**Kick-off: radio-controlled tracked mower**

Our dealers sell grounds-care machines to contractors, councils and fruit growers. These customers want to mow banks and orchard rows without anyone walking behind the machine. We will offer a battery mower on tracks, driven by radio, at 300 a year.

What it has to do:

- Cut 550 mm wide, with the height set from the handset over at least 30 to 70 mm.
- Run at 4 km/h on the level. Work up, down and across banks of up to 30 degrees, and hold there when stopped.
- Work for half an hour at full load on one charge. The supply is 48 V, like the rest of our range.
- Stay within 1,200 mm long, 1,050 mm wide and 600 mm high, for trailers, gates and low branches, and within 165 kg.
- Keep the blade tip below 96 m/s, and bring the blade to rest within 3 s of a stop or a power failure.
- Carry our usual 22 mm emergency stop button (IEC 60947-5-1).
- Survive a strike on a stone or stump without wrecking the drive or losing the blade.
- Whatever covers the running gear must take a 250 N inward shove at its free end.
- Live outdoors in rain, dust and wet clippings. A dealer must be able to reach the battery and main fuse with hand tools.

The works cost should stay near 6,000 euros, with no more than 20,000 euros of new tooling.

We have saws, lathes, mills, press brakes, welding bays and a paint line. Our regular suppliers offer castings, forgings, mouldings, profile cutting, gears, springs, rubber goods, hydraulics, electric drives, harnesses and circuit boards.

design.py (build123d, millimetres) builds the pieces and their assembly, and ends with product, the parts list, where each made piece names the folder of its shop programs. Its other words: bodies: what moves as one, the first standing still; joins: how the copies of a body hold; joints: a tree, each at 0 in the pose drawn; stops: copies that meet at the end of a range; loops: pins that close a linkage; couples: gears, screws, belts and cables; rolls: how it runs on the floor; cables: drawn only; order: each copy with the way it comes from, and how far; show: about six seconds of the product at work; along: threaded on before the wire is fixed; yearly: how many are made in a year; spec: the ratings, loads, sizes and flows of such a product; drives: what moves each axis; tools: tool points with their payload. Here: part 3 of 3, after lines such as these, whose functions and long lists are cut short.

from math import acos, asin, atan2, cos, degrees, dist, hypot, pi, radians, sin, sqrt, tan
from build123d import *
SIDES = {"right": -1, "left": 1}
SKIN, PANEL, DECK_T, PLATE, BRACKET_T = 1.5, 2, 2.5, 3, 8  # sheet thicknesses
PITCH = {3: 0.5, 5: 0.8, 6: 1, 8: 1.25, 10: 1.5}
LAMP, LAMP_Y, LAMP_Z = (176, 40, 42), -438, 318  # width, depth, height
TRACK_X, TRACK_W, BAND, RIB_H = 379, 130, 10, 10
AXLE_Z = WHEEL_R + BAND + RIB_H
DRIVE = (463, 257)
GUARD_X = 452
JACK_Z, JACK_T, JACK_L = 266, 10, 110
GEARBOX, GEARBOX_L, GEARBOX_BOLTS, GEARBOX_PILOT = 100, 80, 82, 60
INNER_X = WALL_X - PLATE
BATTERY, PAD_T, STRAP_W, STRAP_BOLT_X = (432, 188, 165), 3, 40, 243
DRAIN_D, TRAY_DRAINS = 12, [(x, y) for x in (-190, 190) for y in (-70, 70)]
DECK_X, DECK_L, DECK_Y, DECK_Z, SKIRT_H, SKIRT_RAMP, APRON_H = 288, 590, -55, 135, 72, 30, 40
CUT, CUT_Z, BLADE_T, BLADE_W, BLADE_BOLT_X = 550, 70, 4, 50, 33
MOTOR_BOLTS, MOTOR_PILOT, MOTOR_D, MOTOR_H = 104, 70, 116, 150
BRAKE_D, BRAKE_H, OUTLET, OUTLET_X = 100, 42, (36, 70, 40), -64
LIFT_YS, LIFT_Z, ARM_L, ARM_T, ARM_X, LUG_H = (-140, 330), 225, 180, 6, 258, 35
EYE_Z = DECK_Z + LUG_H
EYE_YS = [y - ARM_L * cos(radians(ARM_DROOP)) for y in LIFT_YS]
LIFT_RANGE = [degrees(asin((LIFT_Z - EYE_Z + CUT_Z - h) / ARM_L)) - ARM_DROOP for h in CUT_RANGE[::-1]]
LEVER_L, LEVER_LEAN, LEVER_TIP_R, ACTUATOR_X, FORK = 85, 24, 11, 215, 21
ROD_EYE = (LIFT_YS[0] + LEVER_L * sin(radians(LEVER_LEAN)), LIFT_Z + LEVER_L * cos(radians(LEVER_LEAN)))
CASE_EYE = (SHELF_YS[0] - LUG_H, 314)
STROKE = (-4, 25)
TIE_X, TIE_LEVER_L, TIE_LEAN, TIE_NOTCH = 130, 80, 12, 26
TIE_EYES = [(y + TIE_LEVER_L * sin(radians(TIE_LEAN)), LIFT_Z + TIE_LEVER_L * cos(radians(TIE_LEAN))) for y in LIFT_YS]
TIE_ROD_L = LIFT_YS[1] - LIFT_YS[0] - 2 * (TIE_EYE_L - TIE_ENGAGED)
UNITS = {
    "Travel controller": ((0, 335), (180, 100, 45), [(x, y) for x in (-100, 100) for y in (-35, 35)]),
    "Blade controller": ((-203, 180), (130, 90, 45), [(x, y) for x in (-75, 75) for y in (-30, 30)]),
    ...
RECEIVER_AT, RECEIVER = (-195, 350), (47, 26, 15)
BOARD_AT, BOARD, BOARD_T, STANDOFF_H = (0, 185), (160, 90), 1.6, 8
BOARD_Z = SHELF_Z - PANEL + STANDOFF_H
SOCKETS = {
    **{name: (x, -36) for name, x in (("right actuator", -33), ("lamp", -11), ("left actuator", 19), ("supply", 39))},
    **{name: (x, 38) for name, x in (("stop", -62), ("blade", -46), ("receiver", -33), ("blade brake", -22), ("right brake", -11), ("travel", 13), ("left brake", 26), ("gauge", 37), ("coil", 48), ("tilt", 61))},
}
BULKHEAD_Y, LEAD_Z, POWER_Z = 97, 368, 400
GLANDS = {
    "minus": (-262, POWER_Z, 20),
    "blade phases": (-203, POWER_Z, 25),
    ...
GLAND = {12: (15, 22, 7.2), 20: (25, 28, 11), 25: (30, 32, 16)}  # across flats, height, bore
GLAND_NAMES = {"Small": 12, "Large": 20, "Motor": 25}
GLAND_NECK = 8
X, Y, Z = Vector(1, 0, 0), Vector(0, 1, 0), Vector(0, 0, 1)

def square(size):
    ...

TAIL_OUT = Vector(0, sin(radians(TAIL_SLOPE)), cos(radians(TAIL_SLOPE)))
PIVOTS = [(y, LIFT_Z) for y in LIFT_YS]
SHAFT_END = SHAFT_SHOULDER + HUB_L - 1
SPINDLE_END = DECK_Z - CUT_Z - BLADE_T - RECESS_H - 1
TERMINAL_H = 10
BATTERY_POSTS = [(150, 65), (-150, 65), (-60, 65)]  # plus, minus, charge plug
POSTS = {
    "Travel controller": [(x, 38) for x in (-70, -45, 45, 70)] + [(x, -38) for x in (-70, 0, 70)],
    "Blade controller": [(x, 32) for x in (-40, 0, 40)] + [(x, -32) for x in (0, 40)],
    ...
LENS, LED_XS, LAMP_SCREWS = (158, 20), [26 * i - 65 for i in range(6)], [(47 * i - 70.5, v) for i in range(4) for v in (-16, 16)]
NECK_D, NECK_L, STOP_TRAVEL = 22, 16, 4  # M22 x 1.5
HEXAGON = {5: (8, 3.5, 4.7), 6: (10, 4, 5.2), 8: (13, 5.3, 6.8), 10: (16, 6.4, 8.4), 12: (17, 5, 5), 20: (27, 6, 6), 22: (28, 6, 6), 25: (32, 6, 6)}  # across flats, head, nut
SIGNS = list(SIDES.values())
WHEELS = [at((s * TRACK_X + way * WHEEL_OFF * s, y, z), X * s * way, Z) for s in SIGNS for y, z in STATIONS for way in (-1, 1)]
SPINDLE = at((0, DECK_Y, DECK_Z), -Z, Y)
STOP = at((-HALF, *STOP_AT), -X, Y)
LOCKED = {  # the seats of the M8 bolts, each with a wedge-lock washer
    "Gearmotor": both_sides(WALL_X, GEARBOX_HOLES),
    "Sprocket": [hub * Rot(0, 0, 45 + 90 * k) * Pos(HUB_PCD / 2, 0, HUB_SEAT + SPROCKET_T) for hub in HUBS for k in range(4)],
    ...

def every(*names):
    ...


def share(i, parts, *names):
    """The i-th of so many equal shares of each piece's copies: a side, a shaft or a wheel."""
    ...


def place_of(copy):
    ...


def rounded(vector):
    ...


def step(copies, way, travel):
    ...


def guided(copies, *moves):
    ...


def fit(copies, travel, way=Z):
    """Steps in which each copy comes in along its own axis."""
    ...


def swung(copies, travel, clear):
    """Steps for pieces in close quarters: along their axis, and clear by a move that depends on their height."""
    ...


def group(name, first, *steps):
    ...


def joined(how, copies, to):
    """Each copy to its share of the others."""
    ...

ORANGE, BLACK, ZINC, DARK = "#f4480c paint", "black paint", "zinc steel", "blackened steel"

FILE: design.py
MADE = [
    ("steel DC01", ORANGE, ["Nose", "Nose floor", "Hood", "Roof", "Tail", "Right wall", "Left wall", "Lid", "Right lid side", "Left lid side"]),
    ("steel DC01", ORANGE, ["Lamp bracket", "Battery tray", "Shelf", "Shelf rib", "Bulkhead", "Motor box", "Hood ledge", "Upstand", "Hatch cover"]),
    ("steel DC01", BLACK, ["Band", "Stiffener", "Board cover"]),
    ("mild steel S235", ORANGE, ["Side plate", "Front member", "Cross tube", "Beam", "Upright", "Outrigger", "Cheek", "Jack plate", "Sleeve", "Guard post", "Guard", "Guard bracket", "Actuator lug"]),
    ("mild steel S235", BLACK, ["Deck", "Deck lug", "Slotted lug", "Baffle", "Skid", "Deck rib", "Clamp strip", "Lift tube", "Lift arm", "Lever", "Tie lever", "Battery strap"]),
    ("structural steel S355", BLACK, ["Sprocket"]),
    ("steel C45", ZINC, ["Axle", "Hub cap", "Sprocket hub", "Blade hub", "Blade retainer", "Stub", "Clevis pin", "Tie eye"]),
    ("mild steel S235", ZINC, ["Cheek spacer", "Slider"]),
    ("mild steel S235", DARK, ["Guard spacer"]),
    ("alloy steel 42CrMo4", BLACK, ["Blade"]),
    ("phosphor bronze", "phosphor bronze", ["Pivot bush", "Eye bush"]),
    ("PP-GF30", "black plastic", ["Wheel"]),  # it takes up no water, so the bearing stays tight
    ("rubber EPDM", "black rubber", ["Flap", "Battery mat"]),
    ("foam", "black foam", ["Strap pad", "Hatch gasket"]),
    ("FR4", "green plastic", ["Control board"]),
]
STANDARD = [  # screws that have neither lock washer nor lock nut go in with thread locker, which is listed as no join
    ("ISO4017 M10x25", DARK, ["Inner axle bolt", "Outer axle bolt"]),
    ("ISO4017 M10x110", ZINC, ["Jack bolt"]),
    ("ISO4032 M10", ZINC, ["Jack nut", "Tie nut"]),
    (f"ROD M10x{TIE_ROD_L}", ZINC, ["Tie rod"]),
    ("ISO4017 M8x25", ZINC, ["Sprocket bolt"]),
    ("ISO4762 M8x25", ZINC, ["Spindle bolt"]),
    ("ISO4017 M8x20", ZINC, ["Gearmotor bolt", "Hub bolt"]),
    ("ISO4017 M8x16", ZINC, ["Stub bolt", "Blade motor bolt"]),
    ("ISO4017 M6x20", ZINC, ["Band bolt"]),
    ("STUD M6x20", ZINC, ["Flap stud"]),
    ("ISO4017 M6x12", ZINC, ["Guard bolt", "Strap bolt", "Lamp bolt"]),
    ("ISO4017 M6x10", DARK, ["Wall bolt"]),
    ("ISO7380 M6x16", DARK, ["Bracket screw"]),
    ("ISO7380 M6x12", DARK, ["Stiffener screw"]),
    ("ISO7380 M5x8", DARK, ["Shell screw", "Lip screw"]),
    ("ISO7380 M5x8", ZINC, ["Unit screw", "Fuse screw", "Cover screw"]),
    ("ISO7380 M5x10", ZINC, ["Hatch screw"]),
    ("ISO4762 M3x6", "stainless steel", ["Bezel screw"]),
    ("ISO7045 M3x6", ZINC, ["Board screw"]),
    ("ISO7040 M6", ZINC, ["Flap nut", "Band nut"]),
    ("ISO7040 M5", ZINC, ["Blade nut"]),
    ("ISO7089 M6", ZINC, ["Flap washer"]),
    ("CLINCH M6", ZINC, ["Stiffener nut", "Bracket nut", "Strap nut", "Wall nut", "Rail nut", "Lid nut"]),
    ("CLINCH M5", ZINC, ["Shelf nut", "Fuse nut", "Shell nut", "Hatch nut", "Lip nut"]),
    ("STANDOFF M3x8", ZINC, ["Standoff"]),
    ("DIN6799 8", DARK, ["Pin clip"]),
]


def thread(d, start, end, male=False, pitch=None):
    return {"male": male, "d": d, "pitch": pitch or PITCH[d], "from": list(start), "to": list(end)}


def bought(name, finish, material, grams=None, threads=(), **more):
    return {"bought": name, "finish": finish, "material": material, **({"grams": grams} if grams else {}), **({"threads": list(threads)} if threads else {}), **more}


GEARMOTOR = "brushless gear motor 48 V 520 W at 3120 rpm, 3690 rpm unloaded, 40:1, with Hall sensors and 24 V holding brake"
BLADE_MOTOR = "brushless motor 48 V 2000 W 3000 rpm, IP65, with Hall sensors and spring-applied 24 V brake of 5 N m"
ACTUATOR = "linear actuator 24 V 40 W, 1000 N, 30 mm stroke, self-locking, IP65, with limit switches and potentiometer"
LIGHT_BAR = "LED light bar 24 V 18 W"
STOP_BUTTON = "emergency stop button 22 mm, latching"
NECK = [thread(NECK_D, (0, 0, 0), (0, 0, -NECK_L), True, 1.5)]
FLANGED_SCREW = bought("flanged button screw ISO 7380-2 M6x10", "stainless steel", "stainless steel 304", threads=[thread(6, (0, 0, 0), (0, 0, -10), True)])
pieces = {
    **{name: {"folder": "lug" if name in ("Actuator lug", "Deck lug") else name.lower().replace(" ", "_"), "material": material, "finish": finish} for material, finish, names in MADE for name in names},
    **{name: {"bought": size, "finish": finish} for size, finish, names in STANDARD for name in names},
    **{name: FLANGED_SCREW for name in ("Rail bolt", "Lid screw")},
    **{name: bought("washer DIN 6340 M10", DARK, "steel C45") for name in ("Inner washer", "Outer washer")},
    **{name: bought("parallel key DIN 6885 A 6 x 6 x 36", "steel", "steel C45") for name in ("Sprocket key", "Blade key")},
    **{name: bought("sealed ball bearing 6204-2RS", "steel", "bearing steel 100Cr6", grams) for name, grams in (("Bearing inner", 33), ("Bearing outer", 73))},
    **{f"{name} lock washer": bought("wedge-lock washer pair M8", ZINC, "steel C45") for name in LOCKED},
    **{f"{size} gland": bought(f"cable gland M{d} x 1.5", "dark grey plastic", "PA6", threads=[thread(d, (0, 0, 0), (0, 0, -GLAND_NECK), True, 1.5)]) for size, d in GLAND_NAMES.items()},
    **{f"{size} gland nut": bought(f"lock nut M{d} x 1.5", "dark grey plastic", "PA6", threads=[thread(d, (0, 0, 0), (0, 0, HEXAGON[d][2]), False, 1.5)]) for size, d in GLAND_NAMES.items()},
    "Breather": bought("breather drain plug M12 x 1.5, IP66", "dark grey plastic", "PA6", threads=[thread(DRAIN_D, (0, 0, 0), (0, 0, -GLAND_NECK), True, 1.5)]),
    "Breather nut": bought("lock nut M12 x 1.5", "dark grey plastic", "PA6", threads=[thread(DRAIN_D, (0, 0, 0), (0, 0, HEXAGON[DRAIN_D][2]), False, 1.5)]),
    "Hub washer": bought("shaft end washer 8.4 x 30 x 4", ZINC, "steel C45"),
    # The two shear at 230 N m when the blade strikes; the motor's shaft would yield at 300 to 400.
    "Blade bolt": bought("shear bolt ISO 4017 M5x25, class 4.6", ZINC, "cold-heading steel C10C", threads=[thread(5, (0, 0, 0), (0, 0, -25), True)]),
    "Edge seal": bought("push-on edge seal, hollow profile, for 1.5 mm sheet", "black rubber", "rubber EPDM"),
    "Circlip": bought("circlip DIN 472 47 x 1.75", DARK, "spring steel", flexible=True),
    "Beam cap": bought("ribbed tube plug 60 x 40", "black plastic", "HDPE"),
    "Track": bought("rubber track belt 130 x 57.5 x 41, steel corded", "#2b2c2e rubber", "rubber NR", 5600),
    "Gearmotor": bought(GEARMOTOR, "dark grey paint", "aluminium A380", 4600, [thread(8, (u, v, 0), (u, v, -20)) for u, v in square(GEARBOX_BOLTS)]),
    "Gearmotor shaft": bought(GEARMOTOR, "steel", "steel C45", 280, [thread(8, (0, 0, SHAFT_END), (0, 0, SHAFT_END - 22))]),
    "Blade motor": bought(BLADE_MOTOR, "aluminium", "aluminium A380", 5650, [thread(8, (u, v, 0), (u, v, -14)) for u, v in square(MOTOR_BOLTS)]),
    "Blade motor shaft": bought(BLADE_MOTOR, "steel", "steel C45", 150, [thread(8, (0, 0, SPINDLE_END), (0, 0, SPINDLE_END - 22))]),
    "Actuator": bought(ACTUATOR, "aluminium", "aluminium A380", 750),
    "Actuator rod": bought(ACTUATOR, "stainless steel", "stainless steel 304", 120),
    "Battery": bought("LiFePO4 battery pack 48 V 42 Ah with BMS protection and thermistor, 150 A, IP65, with sealed plugs", "#23406e plastic", "ABS", 15500),
    "Travel controller": bought("two-channel brushless motor controller 48 V 2 x 30 A, with its own fuses and enable input", BLACK, "aluminium 6063-T6", 800),
    "Blade controller": bought("brushless motor controller 48 V 80 A with braking and enable input", BLACK, "aluminium 6063-T6", 600),
    "Converter": bought("DC-DC converter module 48 V to 24 V 10 A", "aluminium", "aluminium A380", 290),
    "Contactor": bought("contactor 48 V 200 A with precharge resistor, coil 24 V 5 W", "black plastic", "PA6-GF30 V0", 430),
    "Fuse": bought("fuse 58 V 150 A in its sealed holder", "black plastic", "PA6-GF30 V0", 90),
    "Control fuse": bought("fuse 58 V 10 A in its sealed panel holder", "black plastic", "PA6-GF30 V0", 25, NECK),
    "Tilt sensor": bought("two-axis inclination sensor 5 V, analogue outputs", "black plastic", "PA6", 45),
    "Bus bar": bought("minus bus bar terminal 250 A", "black plastic", "PA6-GF30 V0", 110),
    "Receiver": bought("radio receiver module 2.4 GHz 5 V with failsafe", "black plastic", "ABS", 15),
    "Lamp": bought(LIGHT_BAR, BLACK, "aluminium A380", 330, [thread(6, (s * LAMP[0] / 2, 0, -LAMP[1] / 2), (s * (LAMP[0] / 2 - 12), 0, -LAMP[1] / 2)) for s in SIGNS] + [thread(3, (u, v, 0), (u, v, -8)) for u, v in LAMP_SCREWS]),
    "Reflector": bought(LIGHT_BAR, "chrome", "PC", 20),
    "Lens": bought(LIGHT_BAR, "clear", "PC", 8),
    "Stop bezel": bought(STOP_BUTTON, "black plastic", "PA6", 20, NECK),
    "Stop knob": bought(STOP_BUTTON, "#d0122a plastic", "PA6", 15),
    "Stop contacts": bought("switch contact block 2 NC 24 V 6 A", "dark grey plastic", "PA6", 35, [thread(NECK_D, (0, 0, 0), (0, 0, -NECK_L), False, 1.5)]),
    "Isolator": bought("battery isolator switch 48 V 200 A", "#b3161c plastic", "PA6-GF30 V0", 130, [thread(NECK_D, (0, 0, 0), (0, 0, NECK_L), True, 1.5)]),
    "Charge socket": bought("charging socket 58 V 10 A with cap", "black plastic", "PA6", 35, NECK),
    "Gauge": bought("battery gauge, LED indicator 5 V", "black plastic", "PC", 15, NECK),
    "Aerial": bought("stub antenna 2.4 GHz", "black plastic", "ASA", 30, NECK),
    "Panel nut": bought("panel nut M22 x 1.5", "black plastic", "PA6", threads=[thread(NECK_D, (0, 0, 0), (0, 0, HEXAGON[NECK_D][2]), False, 1.5)]),
}


def pinned(*numbers):
    return [f"{name}-{k}" for k in numbers for name in ("Clevis pin", "Pin clip")]


WHEEL_NAMES = [f"{side} {station} {face} wheel" for side in SIDES for station in ("first", "second", "third", "fourth", "top") for face in ("inner", "outer")]
WHEEL_COUNT = len(WHEEL_NAMES)
bodies = {
    "frame": ["Side plate-1"],  # the running tracks, and the top axles that are set and then clamped, stand still with it
    **{f"{side} sprocket": share(i, 2, "Gearmotor shaft", "Sprocket key", "Sprocket hub", "Sprocket", "Sprocket lock washer", "Sprocket bolt", "Hub washer", "Hub lock washer", "Hub bolt") for i, side in enumerate(SIDES)},
    **{name: share(i, WHEEL_COUNT, "Wheel", "Bearing outer", "Circlip") for i, name in enumerate(WHEEL_NAMES)},
    "front shaft": share(0, 2, "Lift tube", "Lift arm", "Tie lever", "Pivot bush", "Eye bush") + every("Lever") + pinned(9),
    "rear shaft": share(1, 2, "Lift tube", "Lift arm", "Tie lever", "Pivot bush", "Eye bush") + pinned(3, 4, 10),
    "tie rod": every("Tie rod", "Tie eye", "Tie nut"),
    "deck": every("Deck", "Deck lug", "Slotted lug", "Baffle", "Skid", "Deck rib", "Flap", "Clamp strip", "Flap stud", "Flap washer", "Flap nut", "Blade motor", "Blade motor lock washer", "Blade motor bolt") + pinned(1, 2),
    "blade": every("Blade motor shaft", "Blade key", "Blade hub", "Blade", "Blade bolt", "Blade nut", "Blade retainer", "Spindle lock washer", "Spindle bolt"),
    **{f"{side} actuator": share(i, 2, "Actuator") for i, side in enumerate(SIDES)},
    **{f"{side} rod": share(i, 2, "Actuator rod") + pinned(5 + i) for i, side in enumerate(SIDES)},
    "stop knob": ["Stop knob-1"],
}


def hinge(name, on, moves, point, axis=X, **more):
    return {"name": name, "type": "hinge", "on": on, "moves": moves, "at": rounded(point), "axis": rounded(axis), **more}


ROD_WAY = Vector(0, ROD_EYE[0] - CASE_EYE[0], ROD_EYE[1] - CASE_EYE[1]).normalized()
joints = [
    *[hinge(f"{side} track", "frame", f"{side} sprocket", (s * TRACK_X, *DRIVE)) for side, s in SIDES.items()],
    *[hinge(name, "frame", name, place.position) for name, place in zip(WHEEL_NAMES, WHEELS)],
    hinge("front shaft", "frame", "front shaft", (0, *PIVOTS[0]), range=LIFT_RANGE),
    hinge("rear shaft", "frame", "rear shaft", (0, *PIVOTS[1]), range=LIFT_RANGE),
    hinge("deck", "front shaft", "deck", (0, EYE_YS[0], EYE_Z), -X, range=LIFT_RANGE),
    hinge("tie rod", "front shaft", "tie rod", (TIE_X, *TIE_EYES[0]), -X, range=LIFT_RANGE),
    hinge("blade", "deck", "blade", SPINDLE.position, -Z),
    *[hinge(f"{side} actuator", "frame", f"{side} actuator", (s * ACTUATOR_X, *CASE_EYE), range=[-3, 1]) for side, s in SIDES.items()],
    *[{"name": f"{side} lift", "type": "slide", "on": f"{side} actuator", "moves": f"{side} rod", "at": [s * ACTUATOR_X, *ROD_EYE], "axis": rounded(ROD_WAY), "range": list(STROKE)} for side, s in SIDES.items()],
    {"name": "stop button", "type": "slide", "on": "frame", "moves": "stop knob", "at": rounded(STOP.position), "axis": [1, 0, 0], "range": [0, STOP_TRAVEL], "holds_by": ["Stop knob-1", "Stop bezel-1"]},
]

SHELL_NUTS = [(copy, f"{sheet}-1") for copy, sheet in zip(every("Shell nut"), 2 * ["Nose", "Nose", "Hood", "Roof", "Roof", "Tail"])]
PRESS_NUTS = [
    *[(copy, into) for nuts, sheet in (("Stiffener nut", "Stiffener"), ("Bracket nut", "Guard bracket"), ("Strap nut", "Battery tray"), ("Fuse nut", "Battery tray"), ("Flap stud", "Deck"), ("Hatch nut", "Roof"), ("Wall nut", "Side plate"), ("Shelf nut", "Shelf"), ("Standoff", "Shelf"), ("Lip nut", "Motor box"), ("Rail nut", "Roof"), ("Lid nut", "Roof")) for copy, into, _ in joined("press", every(nuts), every(sheet))],
    *SHELL_NUTS,
]

# Chassis and deck are MIG welded; shell and lid are TIG welded along their corners.
joins = [
    *[[f"{name}-1", plate, "weld"] for name in ("Front member", "Battery tray", "Shelf", "Motor box", "Cross tube") for plate in every("Side plate")],
    *[pair for name in ("Sleeve", "Upright", "Outrigger", "Cheek", "Guard post") for pair in joined("weld", every(name), every("Beam"))],
    *joined("weld", every("Cheek"), every("Jack plate")),
    *joined("weld", every("Outrigger"), every("Side plate")),
    *joined("weld", every("Upright", "Guard bracket"), every("Cross tube")),
    *[pair for name in ("Actuator lug", "Shelf rib", "Bulkhead", "Motor box") for pair in joined("weld", every(name), every("Shelf"))],
    *joined("weld", every("Shelf rib"), every("Cross tube")),
    *joined("weld", every("Deck lug", "Slotted lug", "Baffle", "Skid", "Deck rib"), every("Deck")),
    *[pair for name in ("Lift arm", "Tie lever") for pair in joined("weld", every(name), every("Lift tube"))],
    *joined("weld", every("Upstand"), every("Roof")),
    *joined("weld", every("Lever"), ["Lift tube-1"]),
    *[[f"{a}-1", f"{b}-1", "weld"] for a, b in (("Hood ledge", "Roof"), ("Tail", "Roof"), ("Nose", "Hood"), ("Nose floor", "Nose"), ("Lamp bracket", "Nose floor"), ("Right lid side", "Lid"), ("Left lid side", "Lid"))],
    *[[copy, sheet, "press"] for copy, sheet in PRESS_NUTS],
    *[pair for inner, outer in (("Bearing outer", "Wheel"), ("Pivot bush", "Lift tube"), ("Eye bush", "Lift arm"), ("Beam cap", "Beam")) for pair in joined("press", every(inner), every(outer))],
    *[pair for a, b in (("Battery mat", "Battery tray"), ("Strap pad", "Battery"), ("Hatch gasket", "Roof"), ("Receiver", "Shelf")) for pair in joined("glue", every(a), every(b))],  # double-sided tape
    ["Lens-1", "Lamp-1", "glue"],  # sealed in by the light bar's maker
]


def bolted(name, travel, i=0, parts=1):
    """Steps for a set of M8 bolts and their lock washers."""
    return fit(share(i, parts, f"{name} lock washer"), travel) + fit(share(i, parts, f"{name} bolt"), travel)


def with_nuts(sheet):
    """A sheet takes its press nuts while it is still a loose piece."""
    return group(sheet, [sheet], fit([copy for copy, into in PRESS_NUTS if into == sheet], 10))


order = group("shelf", every("Shelf"), fit(every("Shelf nut"), 60), step(every("Standoff"), -Z, 20), step(every("Shelf rib"), -Z, 60), step(every("Bulkhead"), Z, 30), step(every("Actuator lug"), -Y, 50))
order += [s for sheet in every("Side plate", "Battery tray", "Motor box", "Guard bracket", "Stiffener", "Roof", "Hood", "Tail", "Nose") for s in with_nuts(sheet)]
order += [{"put": ["@Side plate-1"]}, *step(["@shelf"], X, 50), *step(every("Front member"), X, 50), *step(["@Battery tray-1"], X, 50), *step(["@Motor box-1"], X, 50), *step(every("Cross tube"), X, 150), *step(["@Side plate-2"], X, 150)]
for i, (side, s) in enumerate(SIDES.items()):
    mine = lambda *names: share(i, 2, *names)
    order += group(f"{side} track frame", mine("Beam"), fit(mine("Sleeve"), 100), step(mine("Upright"), Z, 50), step(mine("Outrigger"), X * -s, 50), fit(mine("Guard post"), 50), step(mine("Cheek")[:1], -X, 50), step(mine("Jack plate"), X, 80), step(mine("Cheek")[1:], X, 80))
    order += step([f"@{side} track frame"], X * s, 150) + step([f"@Guard bracket-{i + 1}"], X * s, 80)
order += fit(every("Beam cap"), 30)
for i, name in enumerate(("front shaft", "rear shaft")):
    mine = lambda *names: share(i, 2, *names)
    cranks = [(every("Lever")[1:3]), (every("Lever")[::3])] * (i == 0) + [mine("Lift arm")]
    order += group(name, mine("Lift tube"), *[step([copy], X, 200) for copy in mine("Tie lever")], *[step([copy], X * s, 120) for pair in cranks for copy, s in zip(pair, SIGNS)], fit(mine("Pivot bush", "Eye bush"), 30), fit(mine("Stub"), 40))
    order += step([f"@{name}"], -Z, 320) + bolted("Stub", 25, i, 2)
order += group("tie rod", every("Tie rod"), fit(every("Tie nut"), 40, -Z), fit(every("Tie eye"), 30, -Z)) + guided(["@tie rod"], -Y * 300, Z * 200)
order += guided(["Clevis pin-9"], -X * 36, Z * 200) + guided(["Clevis pin-10"], -X * 36, Y * 20, -Z * 200) + fit(every("Pin clip")[8:], 15, -X)
for i, s in enumerate(SIGNS):
    order += guided(share(i, 2, "Gearmotor", "Gearmotor shaft"), X * -s * 100, Z * 200) + bolted("Gearmotor", 30, i, 2)
for i, side in enumerate(SIDES):
    order += group(f"{side} jack", share(i, 2, "Jack bolt"), step(share(i, 2, "Jack nut"), Z, JACK_L)) + guided([f"@{side} jack"], -Z * 84, Y * 70, Z * 280)
order += step(every("Slider"), Z, 80)
for i, name in enumerate(WHEEL_NAMES):
    mine = lambda *names: share(i, WHEEL_COUNT, *names)
    order += group(name, mine("Wheel"), step(mine("Bearing inner", "Bearing outer"), Plane(WHEELS[i]).z_dir, 30), fit(mine("Circlip"), 20))
    way = Plane(WHEELS[i]).z_dir
    if "top" in name:
        order += step([f"Cheek spacer-{2 * (i // 10) + 1 + (way.X > 0)}"], way, 15)
    if "inner" in name:
        order += guided([f"@{name}"], way * 10, Z * (200 if "top" in name else -200)) + step([f"Axle-{i // 2 + 1}"], -way, 150)
order += fit(every("Inner washer"), 10) + swung(every("Inner axle bolt"), 30, lambda z: Z * (200 if z > AXLE_Z else -200))
order += group("deck", every("Deck"), fit(every("Flap stud"), 25, -Z), step(every("Deck lug", "Slotted lug", "Deck rib"), Z, 50), step(every("Baffle"), -Z, 80), step(every("Skid"), -Z, 40), step(every("Blade motor", "Blade motor shaft"), Z, 80), bolted("Blade motor", 80), fit(every("Flap"), 30), fit(every("Clamp strip"), 30), fit(every("Flap washer"), 30), fit(every("Flap nut"), 30), fit(every("Blade key"), 20, X))
order += step(["@deck"], -Z, 320)
order += [s for i in range(2) for s in step(share(i, 2, "Actuator", "Actuator rod"), Z, 120)]
order += swung(every("Clevis pin")[:2], 36, lambda z: -Y * 250) + swung(every("Clevis pin")[2:8], 36, lambda z: Z * 200 if z > LIFT_Z else Y * 450) + fit(every("Pin clip")[:8], 15, -X)
order += step(every("Right wall", "Left wall"), Z, 300) + fit(every("Wall bolt"), 14)
order += fit(every("Sprocket key"), 20, X) + fit(every("Sprocket hub"), 120) + fit(every("Hub washer"), 80) + bolted("Hub", 80)
for i, (side, s) in enumerate(SIDES.items()):  # the sprocket is laid in the track, and both slide on while the outer wheels are off
    mine = lambda *names: share(i, 2, *names)
    order += group(f"{side} track", mine("Track"), guided(mine("Sprocket"), Vector(0, -150, -40), X * s * 100)) + step([f"@{side} track"], X * s, 160) + bolted("Sprocket", 80, i, 2)
    order += [s for name in WHEEL_NAMES if name.startswith(side) and "outer" in name for s in step([f"@{name}"], X * SIDES[side], 80)] + fit(mine("Guard spacer", "Hub cap"), 40)
    order += group(f"{side} guard", [f"@Stiffener-{i + 1}"], step(mine("Guard"), X * s, 30), fit(mine("Stiffener screw"), 30)) + step([f"@{side} guard"], X * s, 60)
order += fit(every("Outer washer", "Guard bolt", "Bracket screw"), 30) + fit(every("Outer axle bolt"), 40)
order += [s for size in GLAND_NAMES for s in fit(every(f"{size} gland"), 15) + fit(every(f"{size} gland nut"), 15)] + step(every("Edge seal"), Z, 180)
order += fit(every("Breather"), 20) + fit(every("Breather nut"), 180)
order += guided(every("Isolator"), -Y * 40, Z * 200) + fit(every("Control fuse", "Gauge", "Charge socket"), 40) + fit(every("Panel nut")[:1], 40) + swung(every("Panel nut")[1:4], 28, lambda z: Z * 200)
order += step(every(*UNITS, "Receiver", "Control board", "Battery mat"), Z, 360) + fit(every("Unit screw", "Fuse screw", "Board screw"), 180)
order += step(every("Board cover"), Z, 360) + fit(every("Cover screw"), 180)
order += step(every("Band"), -Y, 60) + fit(every("Band bolt"), 300) + fit(every("Band nut"), 30)
order += step(every("Stop bezel", "Stop knob"), -X, 30) + step(every("Stop contacts"), X, 30)
order += group("light bar", every("Lamp", "Reflector", "Lens"), fit(every("Bezel screw"), 20))  # as it is bought
order += group("shell", ["@Roof-1"], step(["@Tail-1"], Y, 80), step(every("Hood ledge"), -Z, 30), step(every("Upstand")[:1], Z, 30), step(every("Upstand")[1:], Z, 30), fit(every("Aerial"), 30), fit(every("Panel nut")[4:], 40))
COWL_SCREWS = [screw for screw, (_, sheet) in zip(every("Shell screw"), SHELL_NUTS) if sheet in ("Nose-1", "Hood-1")]
order += step(["@shell"], Z, 280) + fit(every("Rail bolt", "Lip screw") + [screw for screw in every("Shell screw") if screw not in COWL_SCREWS], 20)
order += guided(every("Battery"), Z * 110, -Y * 320) + guided(every("Strap pad"), Z * 10, -Y * 220) + guided(every("Battery strap"), Z * 30, -Y * 220) + fit(every("Strap bolt"), 260)
order += group("cowl", ["@Hood-1"], step(["@Nose-1"], -Y, 80), step(every("Nose floor"), -Z, 30), step(every("Lamp bracket"), Y, 80), step(["@light bar"], Y, 80), fit(every("Lamp bolt"), 20))
order += step(["@cowl"], -Y, 260) + fit(COWL_SCREWS, 20)
order += step(every("Hatch gasket"), Z, 60) + step(every("Hatch cover"), Z, 60) + fit(every("Hatch screw"), 60)
order += group("lid", every("Lid"), step(every("Right lid side"), -X, 80), step(every("Left lid side"), X, 80)) + step(["@lid"], Z, 60) + fit(every("Lid screw"), 60)
order += group("blade", every("Blade hub"), step(every("Blade"), -Z, 30), fit(every("Blade bolt"), 30), fit(every("Blade nut"), 60))
order += step(["@blade"], -Z, 80) + step(every("Blade retainer"), -Z, 30) + bolted("Spindle", 40)  # last, when the stop circuit has been tried


def post(name, k):
    """The top of a unit's k-th terminal."""
    return on(f"{name}-1", *POSTS[name][k], UNITS[name][1][2] + TERMINAL_H)


def socket(name):
    return BOARD_AT[0] + SOCKETS[name][0], BOARD_AT[1] + SOCKETS[name][1], BOARD_Z + BOARD_T


def on(copy, *point):
    """A point of a copy, given in its own coordinates."""
    return tuple((place_of(copy) * Pos(*point)).position)


def cable(d, colour, start, leaves, via, end, arrives, ends_on="frame", carried=0):
    """From terminal to terminal. A point of via may come with its direction; the last `carried` of them move with the far end."""
    stations = [(start, leaves), *(p if len(p) == 2 else (p, None) for p in via), (end, arrives)]
    points = [Vector(p) for p, _ in stations]
    ways = [(points[k + 1] - points[k]).normalized() + (points[k] - points[k - 1]).normalized() if way is None else way for k, (_, way) in enumerate(stations)]
    owners = ["frame"] * (len(points) - 1 - carried) + [ends_on] * (1 + carried)
    return {"d": d, "finish": f"{colour} rubber", "through": [[body, rounded(p), rounded(Vector(way).normalized())] for body, p, way in zip(owners, points, ways)]}


def gripped(name, way):
    """The straight run through a gland of the bulkhead; way is 1 toward the tail."""
    x, z, d = GLANDS[name]
    return [((x, y, z), Y * way) for y in (BULKHEAD_Y - GLAND[d][1] - 2, BULKHEAD_Y + GLAND_NECK + 4)[::way]]


def from_board(name, d, via, end, arrives, **more):
    """A lead that rises from its plug and leaves under the cover's open end."""
    x, y, z = socket(name)
    out = 1 if y > BOARD_AT[1] else -1
    return cable(d, "grey", (x, y, z), Z, [((x, y + out * 20, LEAD_Z), Y * out), *(gripped(name, -1) if out < 0 else []), *via], end, arrives, **more)


def above(terminal, radius, way=-Z):
    """The station at which a lead that hangs into the motor box bends toward a terminal in its rear wall."""
    return tuple(Vector(terminal) + Vector(0, -radius, radius)), way


# 48 V rail, 42 Ah pack, 76 A with all motors at their rating and 133 A with all at their peak: pack, 150 A fuse, 200 A isolator, 200 A contactor, travel controller;
#   minus through the bus bar (all 25 mm2). The blade controller's plus, and each controller's minus, are 16 mm2.
#   Travel controller, 30 A a channel: each gear motor's phases (3 x 2.5 mm2, 25 A at peak torque) and Hall sensors.
#   Blade controller, 80 A: blade motor's phases (3 x 10 mm2, 48 A rated, 79 A at peak torque) and Hall sensors. The charging socket goes to the pack's own charge port.
# 24 V rail, 10 A converter behind the isolator and a 10 A fuse, to the control board, which drives: two actuators (1.7 A each, H-bridges), lamp (0.75 A),
#   contactor coil (0.2 A), two track brakes (0.4 A each) and the blade brake (0.85 A).
# 5 V rail, 0.1 A, on the control board: processor, receiver, gauge, tilt sensor and the actuators' potentiometers, which give the cutting height.
# The stop button's first contact feeds the coil and all three brakes, and gates both controllers' enable lines, so that a welded contactor drives nothing; its second feeds the H-bridges.
#   The stop button, the isolator or a blown fuse lets the springs apply the brakes: 5 N m halts the blade's 0.028 kg m2 from 3000 rpm in 2 s.
# The board reads the pack's voltage behind the contactor, eases the drives from 25 degrees of tilt, and stops the blade and any further climb at 35.
TRUNK, BRANCH = 10.5, 8.5
BATTERY_PLUS, BATTERY_MINUS, CHARGE_PORT = (on("Battery-1", x, y, BATTERY[2] + TERMINAL_H) for x, y in BATTERY_POSTS)
BLADE_OUTLETS = [on("Blade motor-1", y, OUTLET_X - 4, -MOTOR_H) for y in (-22, 2, 22)]
SUPPLY_X, SUPPLY_Y, _ = socket("supply")
LIVE_STUD, SWITCHED_STUD = (on("Isolator-1", x, 0, -44) for x in (-13, 13))
FUSE_IN, FUSE_OUT = (on("Control fuse-1", x, 0, -NECK_L - TERMINAL_H) for x in (-5, 5))
GAUGE_PLUG, CHARGE_PLUG = (on(copy, 0, 0, -NECK_L) for copy in every("Gauge", "Charge socket"))
cables = [
    cable(TRUNK, "red", BATTERY_PLUS, Z, [(190, -240, 400), (255, -298, 375)], post("Fuse", 0), -Z),
    cable(TRUNK, "red", post("Fuse", 1), Z, [(274, -205, 385), (265, -50, 400), *gripped("plus", 1), (262, 300, 408), (200, 405, 420), (70, 452, 420), (0, 460, 388), above(LIVE_STUD, 40)], LIVE_STUD, Y),
    cable(TRUNK, "red", SWITCHED_STUD, -Y, [above(SWITCHED_STUD, 40, Z), (30, 420, 405), (110, 345, 445), (175, 280, 458)], post("Contactor", 1), -Z),
    cable(TRUNK, "red", post("Contactor", 0), Z, [(118, 270, 452)], post("Travel controller", 6), -Z),
    cable(BRANCH, "red", post("Travel controller", 6), (-1, -1, 0.6), [(20, 262, 416), (-100, 232, 430), (-170, 215, 432)], post("Blade controller", 1), -Z),
    cable(TRUNK, "black", BATTERY_MINUS, Z, [(-175, -155, 395), (-250, -40, 402), *gripped("minus", 1), (-272, 180, 408), (-262, 245, 412)], post("Bus bar", 0), -Z),
    cable(BRANCH, "black", post("Bus bar", 1), Z, [(-228, 250, 432)], post("Blade controller", 0), -Z),
    cable(BRANCH, "black", post("Bus bar", 3), Z, [(-118, 288, 432)], post("Travel controller", 4), -Z),
    cable(3, "red", SWITCHED_STUD, (1, -0.5, 0), [(50, 486, 300)], FUSE_IN, Y),
    cable(3, "red", FUSE_OUT, -Y, [above(FUSE_OUT, 12, Z), (130, 480, 372), (165, 395, 395), (175, 335, 402)], post("Converter", 0), -Z),
    cable(3, "black", post("Bus bar", 2), Z, [(-150, 325, 415), (0, 335, 420), (180, 335, 418)], post("Converter", 1), -Z),
    cable(5.5, "grey", socket("supply"), Z, [((SUPPLY_X, SUPPLY_Y - 20, LEAD_Z), -Y), ((SUPPLY_X + 20, SUPPLY_Y - 40, LEAD_Z), X), ((105, SUPPLY_Y - 40, LEAD_Z), X), (195, 130, 380), (232, 215, 400), (228, 288, 412)], post("Converter", 2), -Z),
    cable(5.5, "black", CHARGE_PORT, Z, [(-80, -175, 372), (-112, -60, 366), *gripped("charge", 1), (-118, 200, 380), (-125, 330, 378), (-170, 440, 365), above(CHARGE_PLUG, 20)], CHARGE_PLUG, Y),
    cable(15.5, "black", post("Blade controller", 3), (0, -1, 0.1), [*gripped("blade phases", -1), (-175, -25, 415), (-100, -70, 385)], BLADE_OUTLETS[0], -Z, "deck", 1),
    cable(4.5, "black", post("Blade controller", 4), (0, -1, 0.3), [*gripped("blade sensors", -1), (-135, 0, 408), (-82, -42, 365)], BLADE_OUTLETS[1], -Z, "deck", 1),
    from_board("blade", 4, [((-68, 268, 366), -X), (-120, 252, 396), (-148, 224, 416)], post("Blade controller", 2), -Z),
    from_board("blade brake", 3.5, [((-22, 263, 388), Z), ((-32, 243, 404), -Y), (-110, 150, 402), *gripped("blade brake", -1), (-110, 15, 402), (-75, -22, 360)], BLADE_OUTLETS[2], -Z, ends_on="deck", carried=1),
    from_board("travel", 4, [((13, 266, 392), Z), ((7, 282, 415), (-0.35, 1, 0))], post("Travel controller", 5), -Z),
    from_board("receiver", 4, [((-62, 276, 354), -X), (-105, 280, 350), (-128, 325, 350)], on("Receiver-1", RECEIVER[0] / 2, 0, 8), -X),
    from_board("coil", 3.5, [(70, 275, 378), (115, 235, 405), (155, 205, 432)], post("Contactor", 2), -Z),
    from_board("tilt", 4, [((85, 266, 362), X), (118, 235, 364), (130, 180, 388)], post("Tilt sensor", 0), -Z),
    from_board("gauge", 4, [(38, 276, 400), (30, 320, 410), (-20, 410, 400), (-70, 495, 350), above(GAUGE_PLUG, 16)], GAUGE_PLUG, Y),
    from_board("stop", 5.5, [((-62, 268, 394), Z), (-80, 310, 448), (-200, 358, 446)], on("Stop contacts-1", 0, 0, -NECK_L - 28), -X),
    from_board("lamp", 4.5, [(20, -40, 385), (40, -200, 400), (60, -300, 385), (10, -360, 350), (0, -392, 326)], on("Lamp-1", 0, 0, -LAMP[1]), -Y),
    cable(2.5, "black", on("Receiver-1", 0, RECEIVER[1] / 2, 8), Y, [(-190, 400, 356), (-130, 420, 405), (-70, 438, 405)], on("Aerial-1", 0, 0, -NECK_L), TAIL_OUT),
]
for i, (side, s) in enumerate(SIDES.items()):
    outlet = lambda y: (s * (INNER_X - GEARBOX_L - 90), DRIVE[0] + y, DRIVE[1] + 57)
    cables += [
        cable(9.5, "black", post("Travel controller", 3 * i), Y, [(s * 88, 425, 382)], outlet(-10), -Z),
        cable(4.5, "black", post("Travel controller", 1 + i), Z, [(s * 58, 400, 418), (s * 112, 460, 375)], outlet(1), -Z),
        from_board(f"{side} brake", 3.5, [(s * 22, 275, 398), (s * 23, 310, 405), (s * 25, 390, 403), (s * 105, 470, 365)], outlet(11), -Z),
        from_board(f"{side} actuator", 6, [(s * 85, 38, 350)], on(f"Actuator-{i + 1}", -s * 20, 38, 32), X * s, ends_on=f"{side} actuator"),
    ]

product = {
    "name": "Tracked radio-controlled mower",
    "yearly": 300,
    "pieces": pieces,
    "bodies": bodies,
    "joins": joins,
    "joints": joints,
    "stops": [{"joint": "stop button", "at": STOP_TRAVEL, "between": ["Stop knob-1", "Stop bezel-1"]}],
    "loops": [
        {"between": ["tie rod", "rear shaft"], "at": [TIE_X, *TIE_EYES[1]], "axis": [1, 0, 0]},
        {"between": ["deck", "rear shaft"], "type": "slot", "along": [0, 1, 0], "at": [0, EYE_YS[1], EYE_Z], "axis": [1, 0, 0]},
        # On level ground the deck's weight holds the end of each lever's slot on its pin
        *[{"between": [f"{side} rod", "front shaft"], "at": [s * ACTUATOR_X, *ROD_EYE], "axis": [1, 0, 0]} for side, s in SIDES.items()],
    ],
    "couples": [{"follows": name, "drive": f"{name.split()[0]} track", "between": [f"Wheel-{i + 1}", f"Sprocket-{2 * i // WHEEL_COUNT + 1}"], "belt": f"Track-{2 * i // WHEEL_COUNT + 1}"} for i, name in enumerate(WHEEL_NAMES)],
    "rolls": {"along": [0, -1, 0], "wheels": [[name, f"Wheel-{i + 1}"] for i, name in enumerate(WHEEL_NAMES) if "first outer" in name], "driven_by": "right first outer wheel"},
    "drives": [
        *[{"joint": f"{side} track", "by": share(i, 2, "Gearmotor", "Gearmotor shaft"), "rated": 57, "peak": 114, "speed": 553, "brake": True} for i, side in enumerate(SIDES)],
        *[{"joint": f"{side} lift", "by": share(i, 2, "Actuator", "Actuator rod"), "rated": 1000, "peak": 1200, "speed": 7, "brake": True} for i, side in enumerate(SIDES)],  # the self-locking screw is the brake
        {"joint": "blade", "by": every("Blade motor", "Blade motor shaft"), "rated": 6.4, "peak": 10.5, "speed": 18000, "brake": True},
    ],
    "tools": [{"on": "Blade-1", "at": [0, DECK_Y, CUT_Z], "payload_kg": 0}],
    "cables": cables,
    "order": order,
    "show": [{"light": True, "move": {"right lift": 22, "left lift": 22}, "seconds": 1.5}, {"move": {"blade": 3600, "right track": 360, "left track": 360}, "seconds": 3, "steady": True}, {"move": {"right lift": -4, "left lift": -4}, "seconds": 1.5}],
    "spec": {
        "grams": 130000,
        "volts": 48,
        "loads": [{"on": "Guard-1", "newtons": 250, "way": [1, 0, 0], "at": [-GUARD_X - PLATE, DRIVE[0] + 70, DRIVE[1]]}],  # a shove on the guard's free end
    },
}
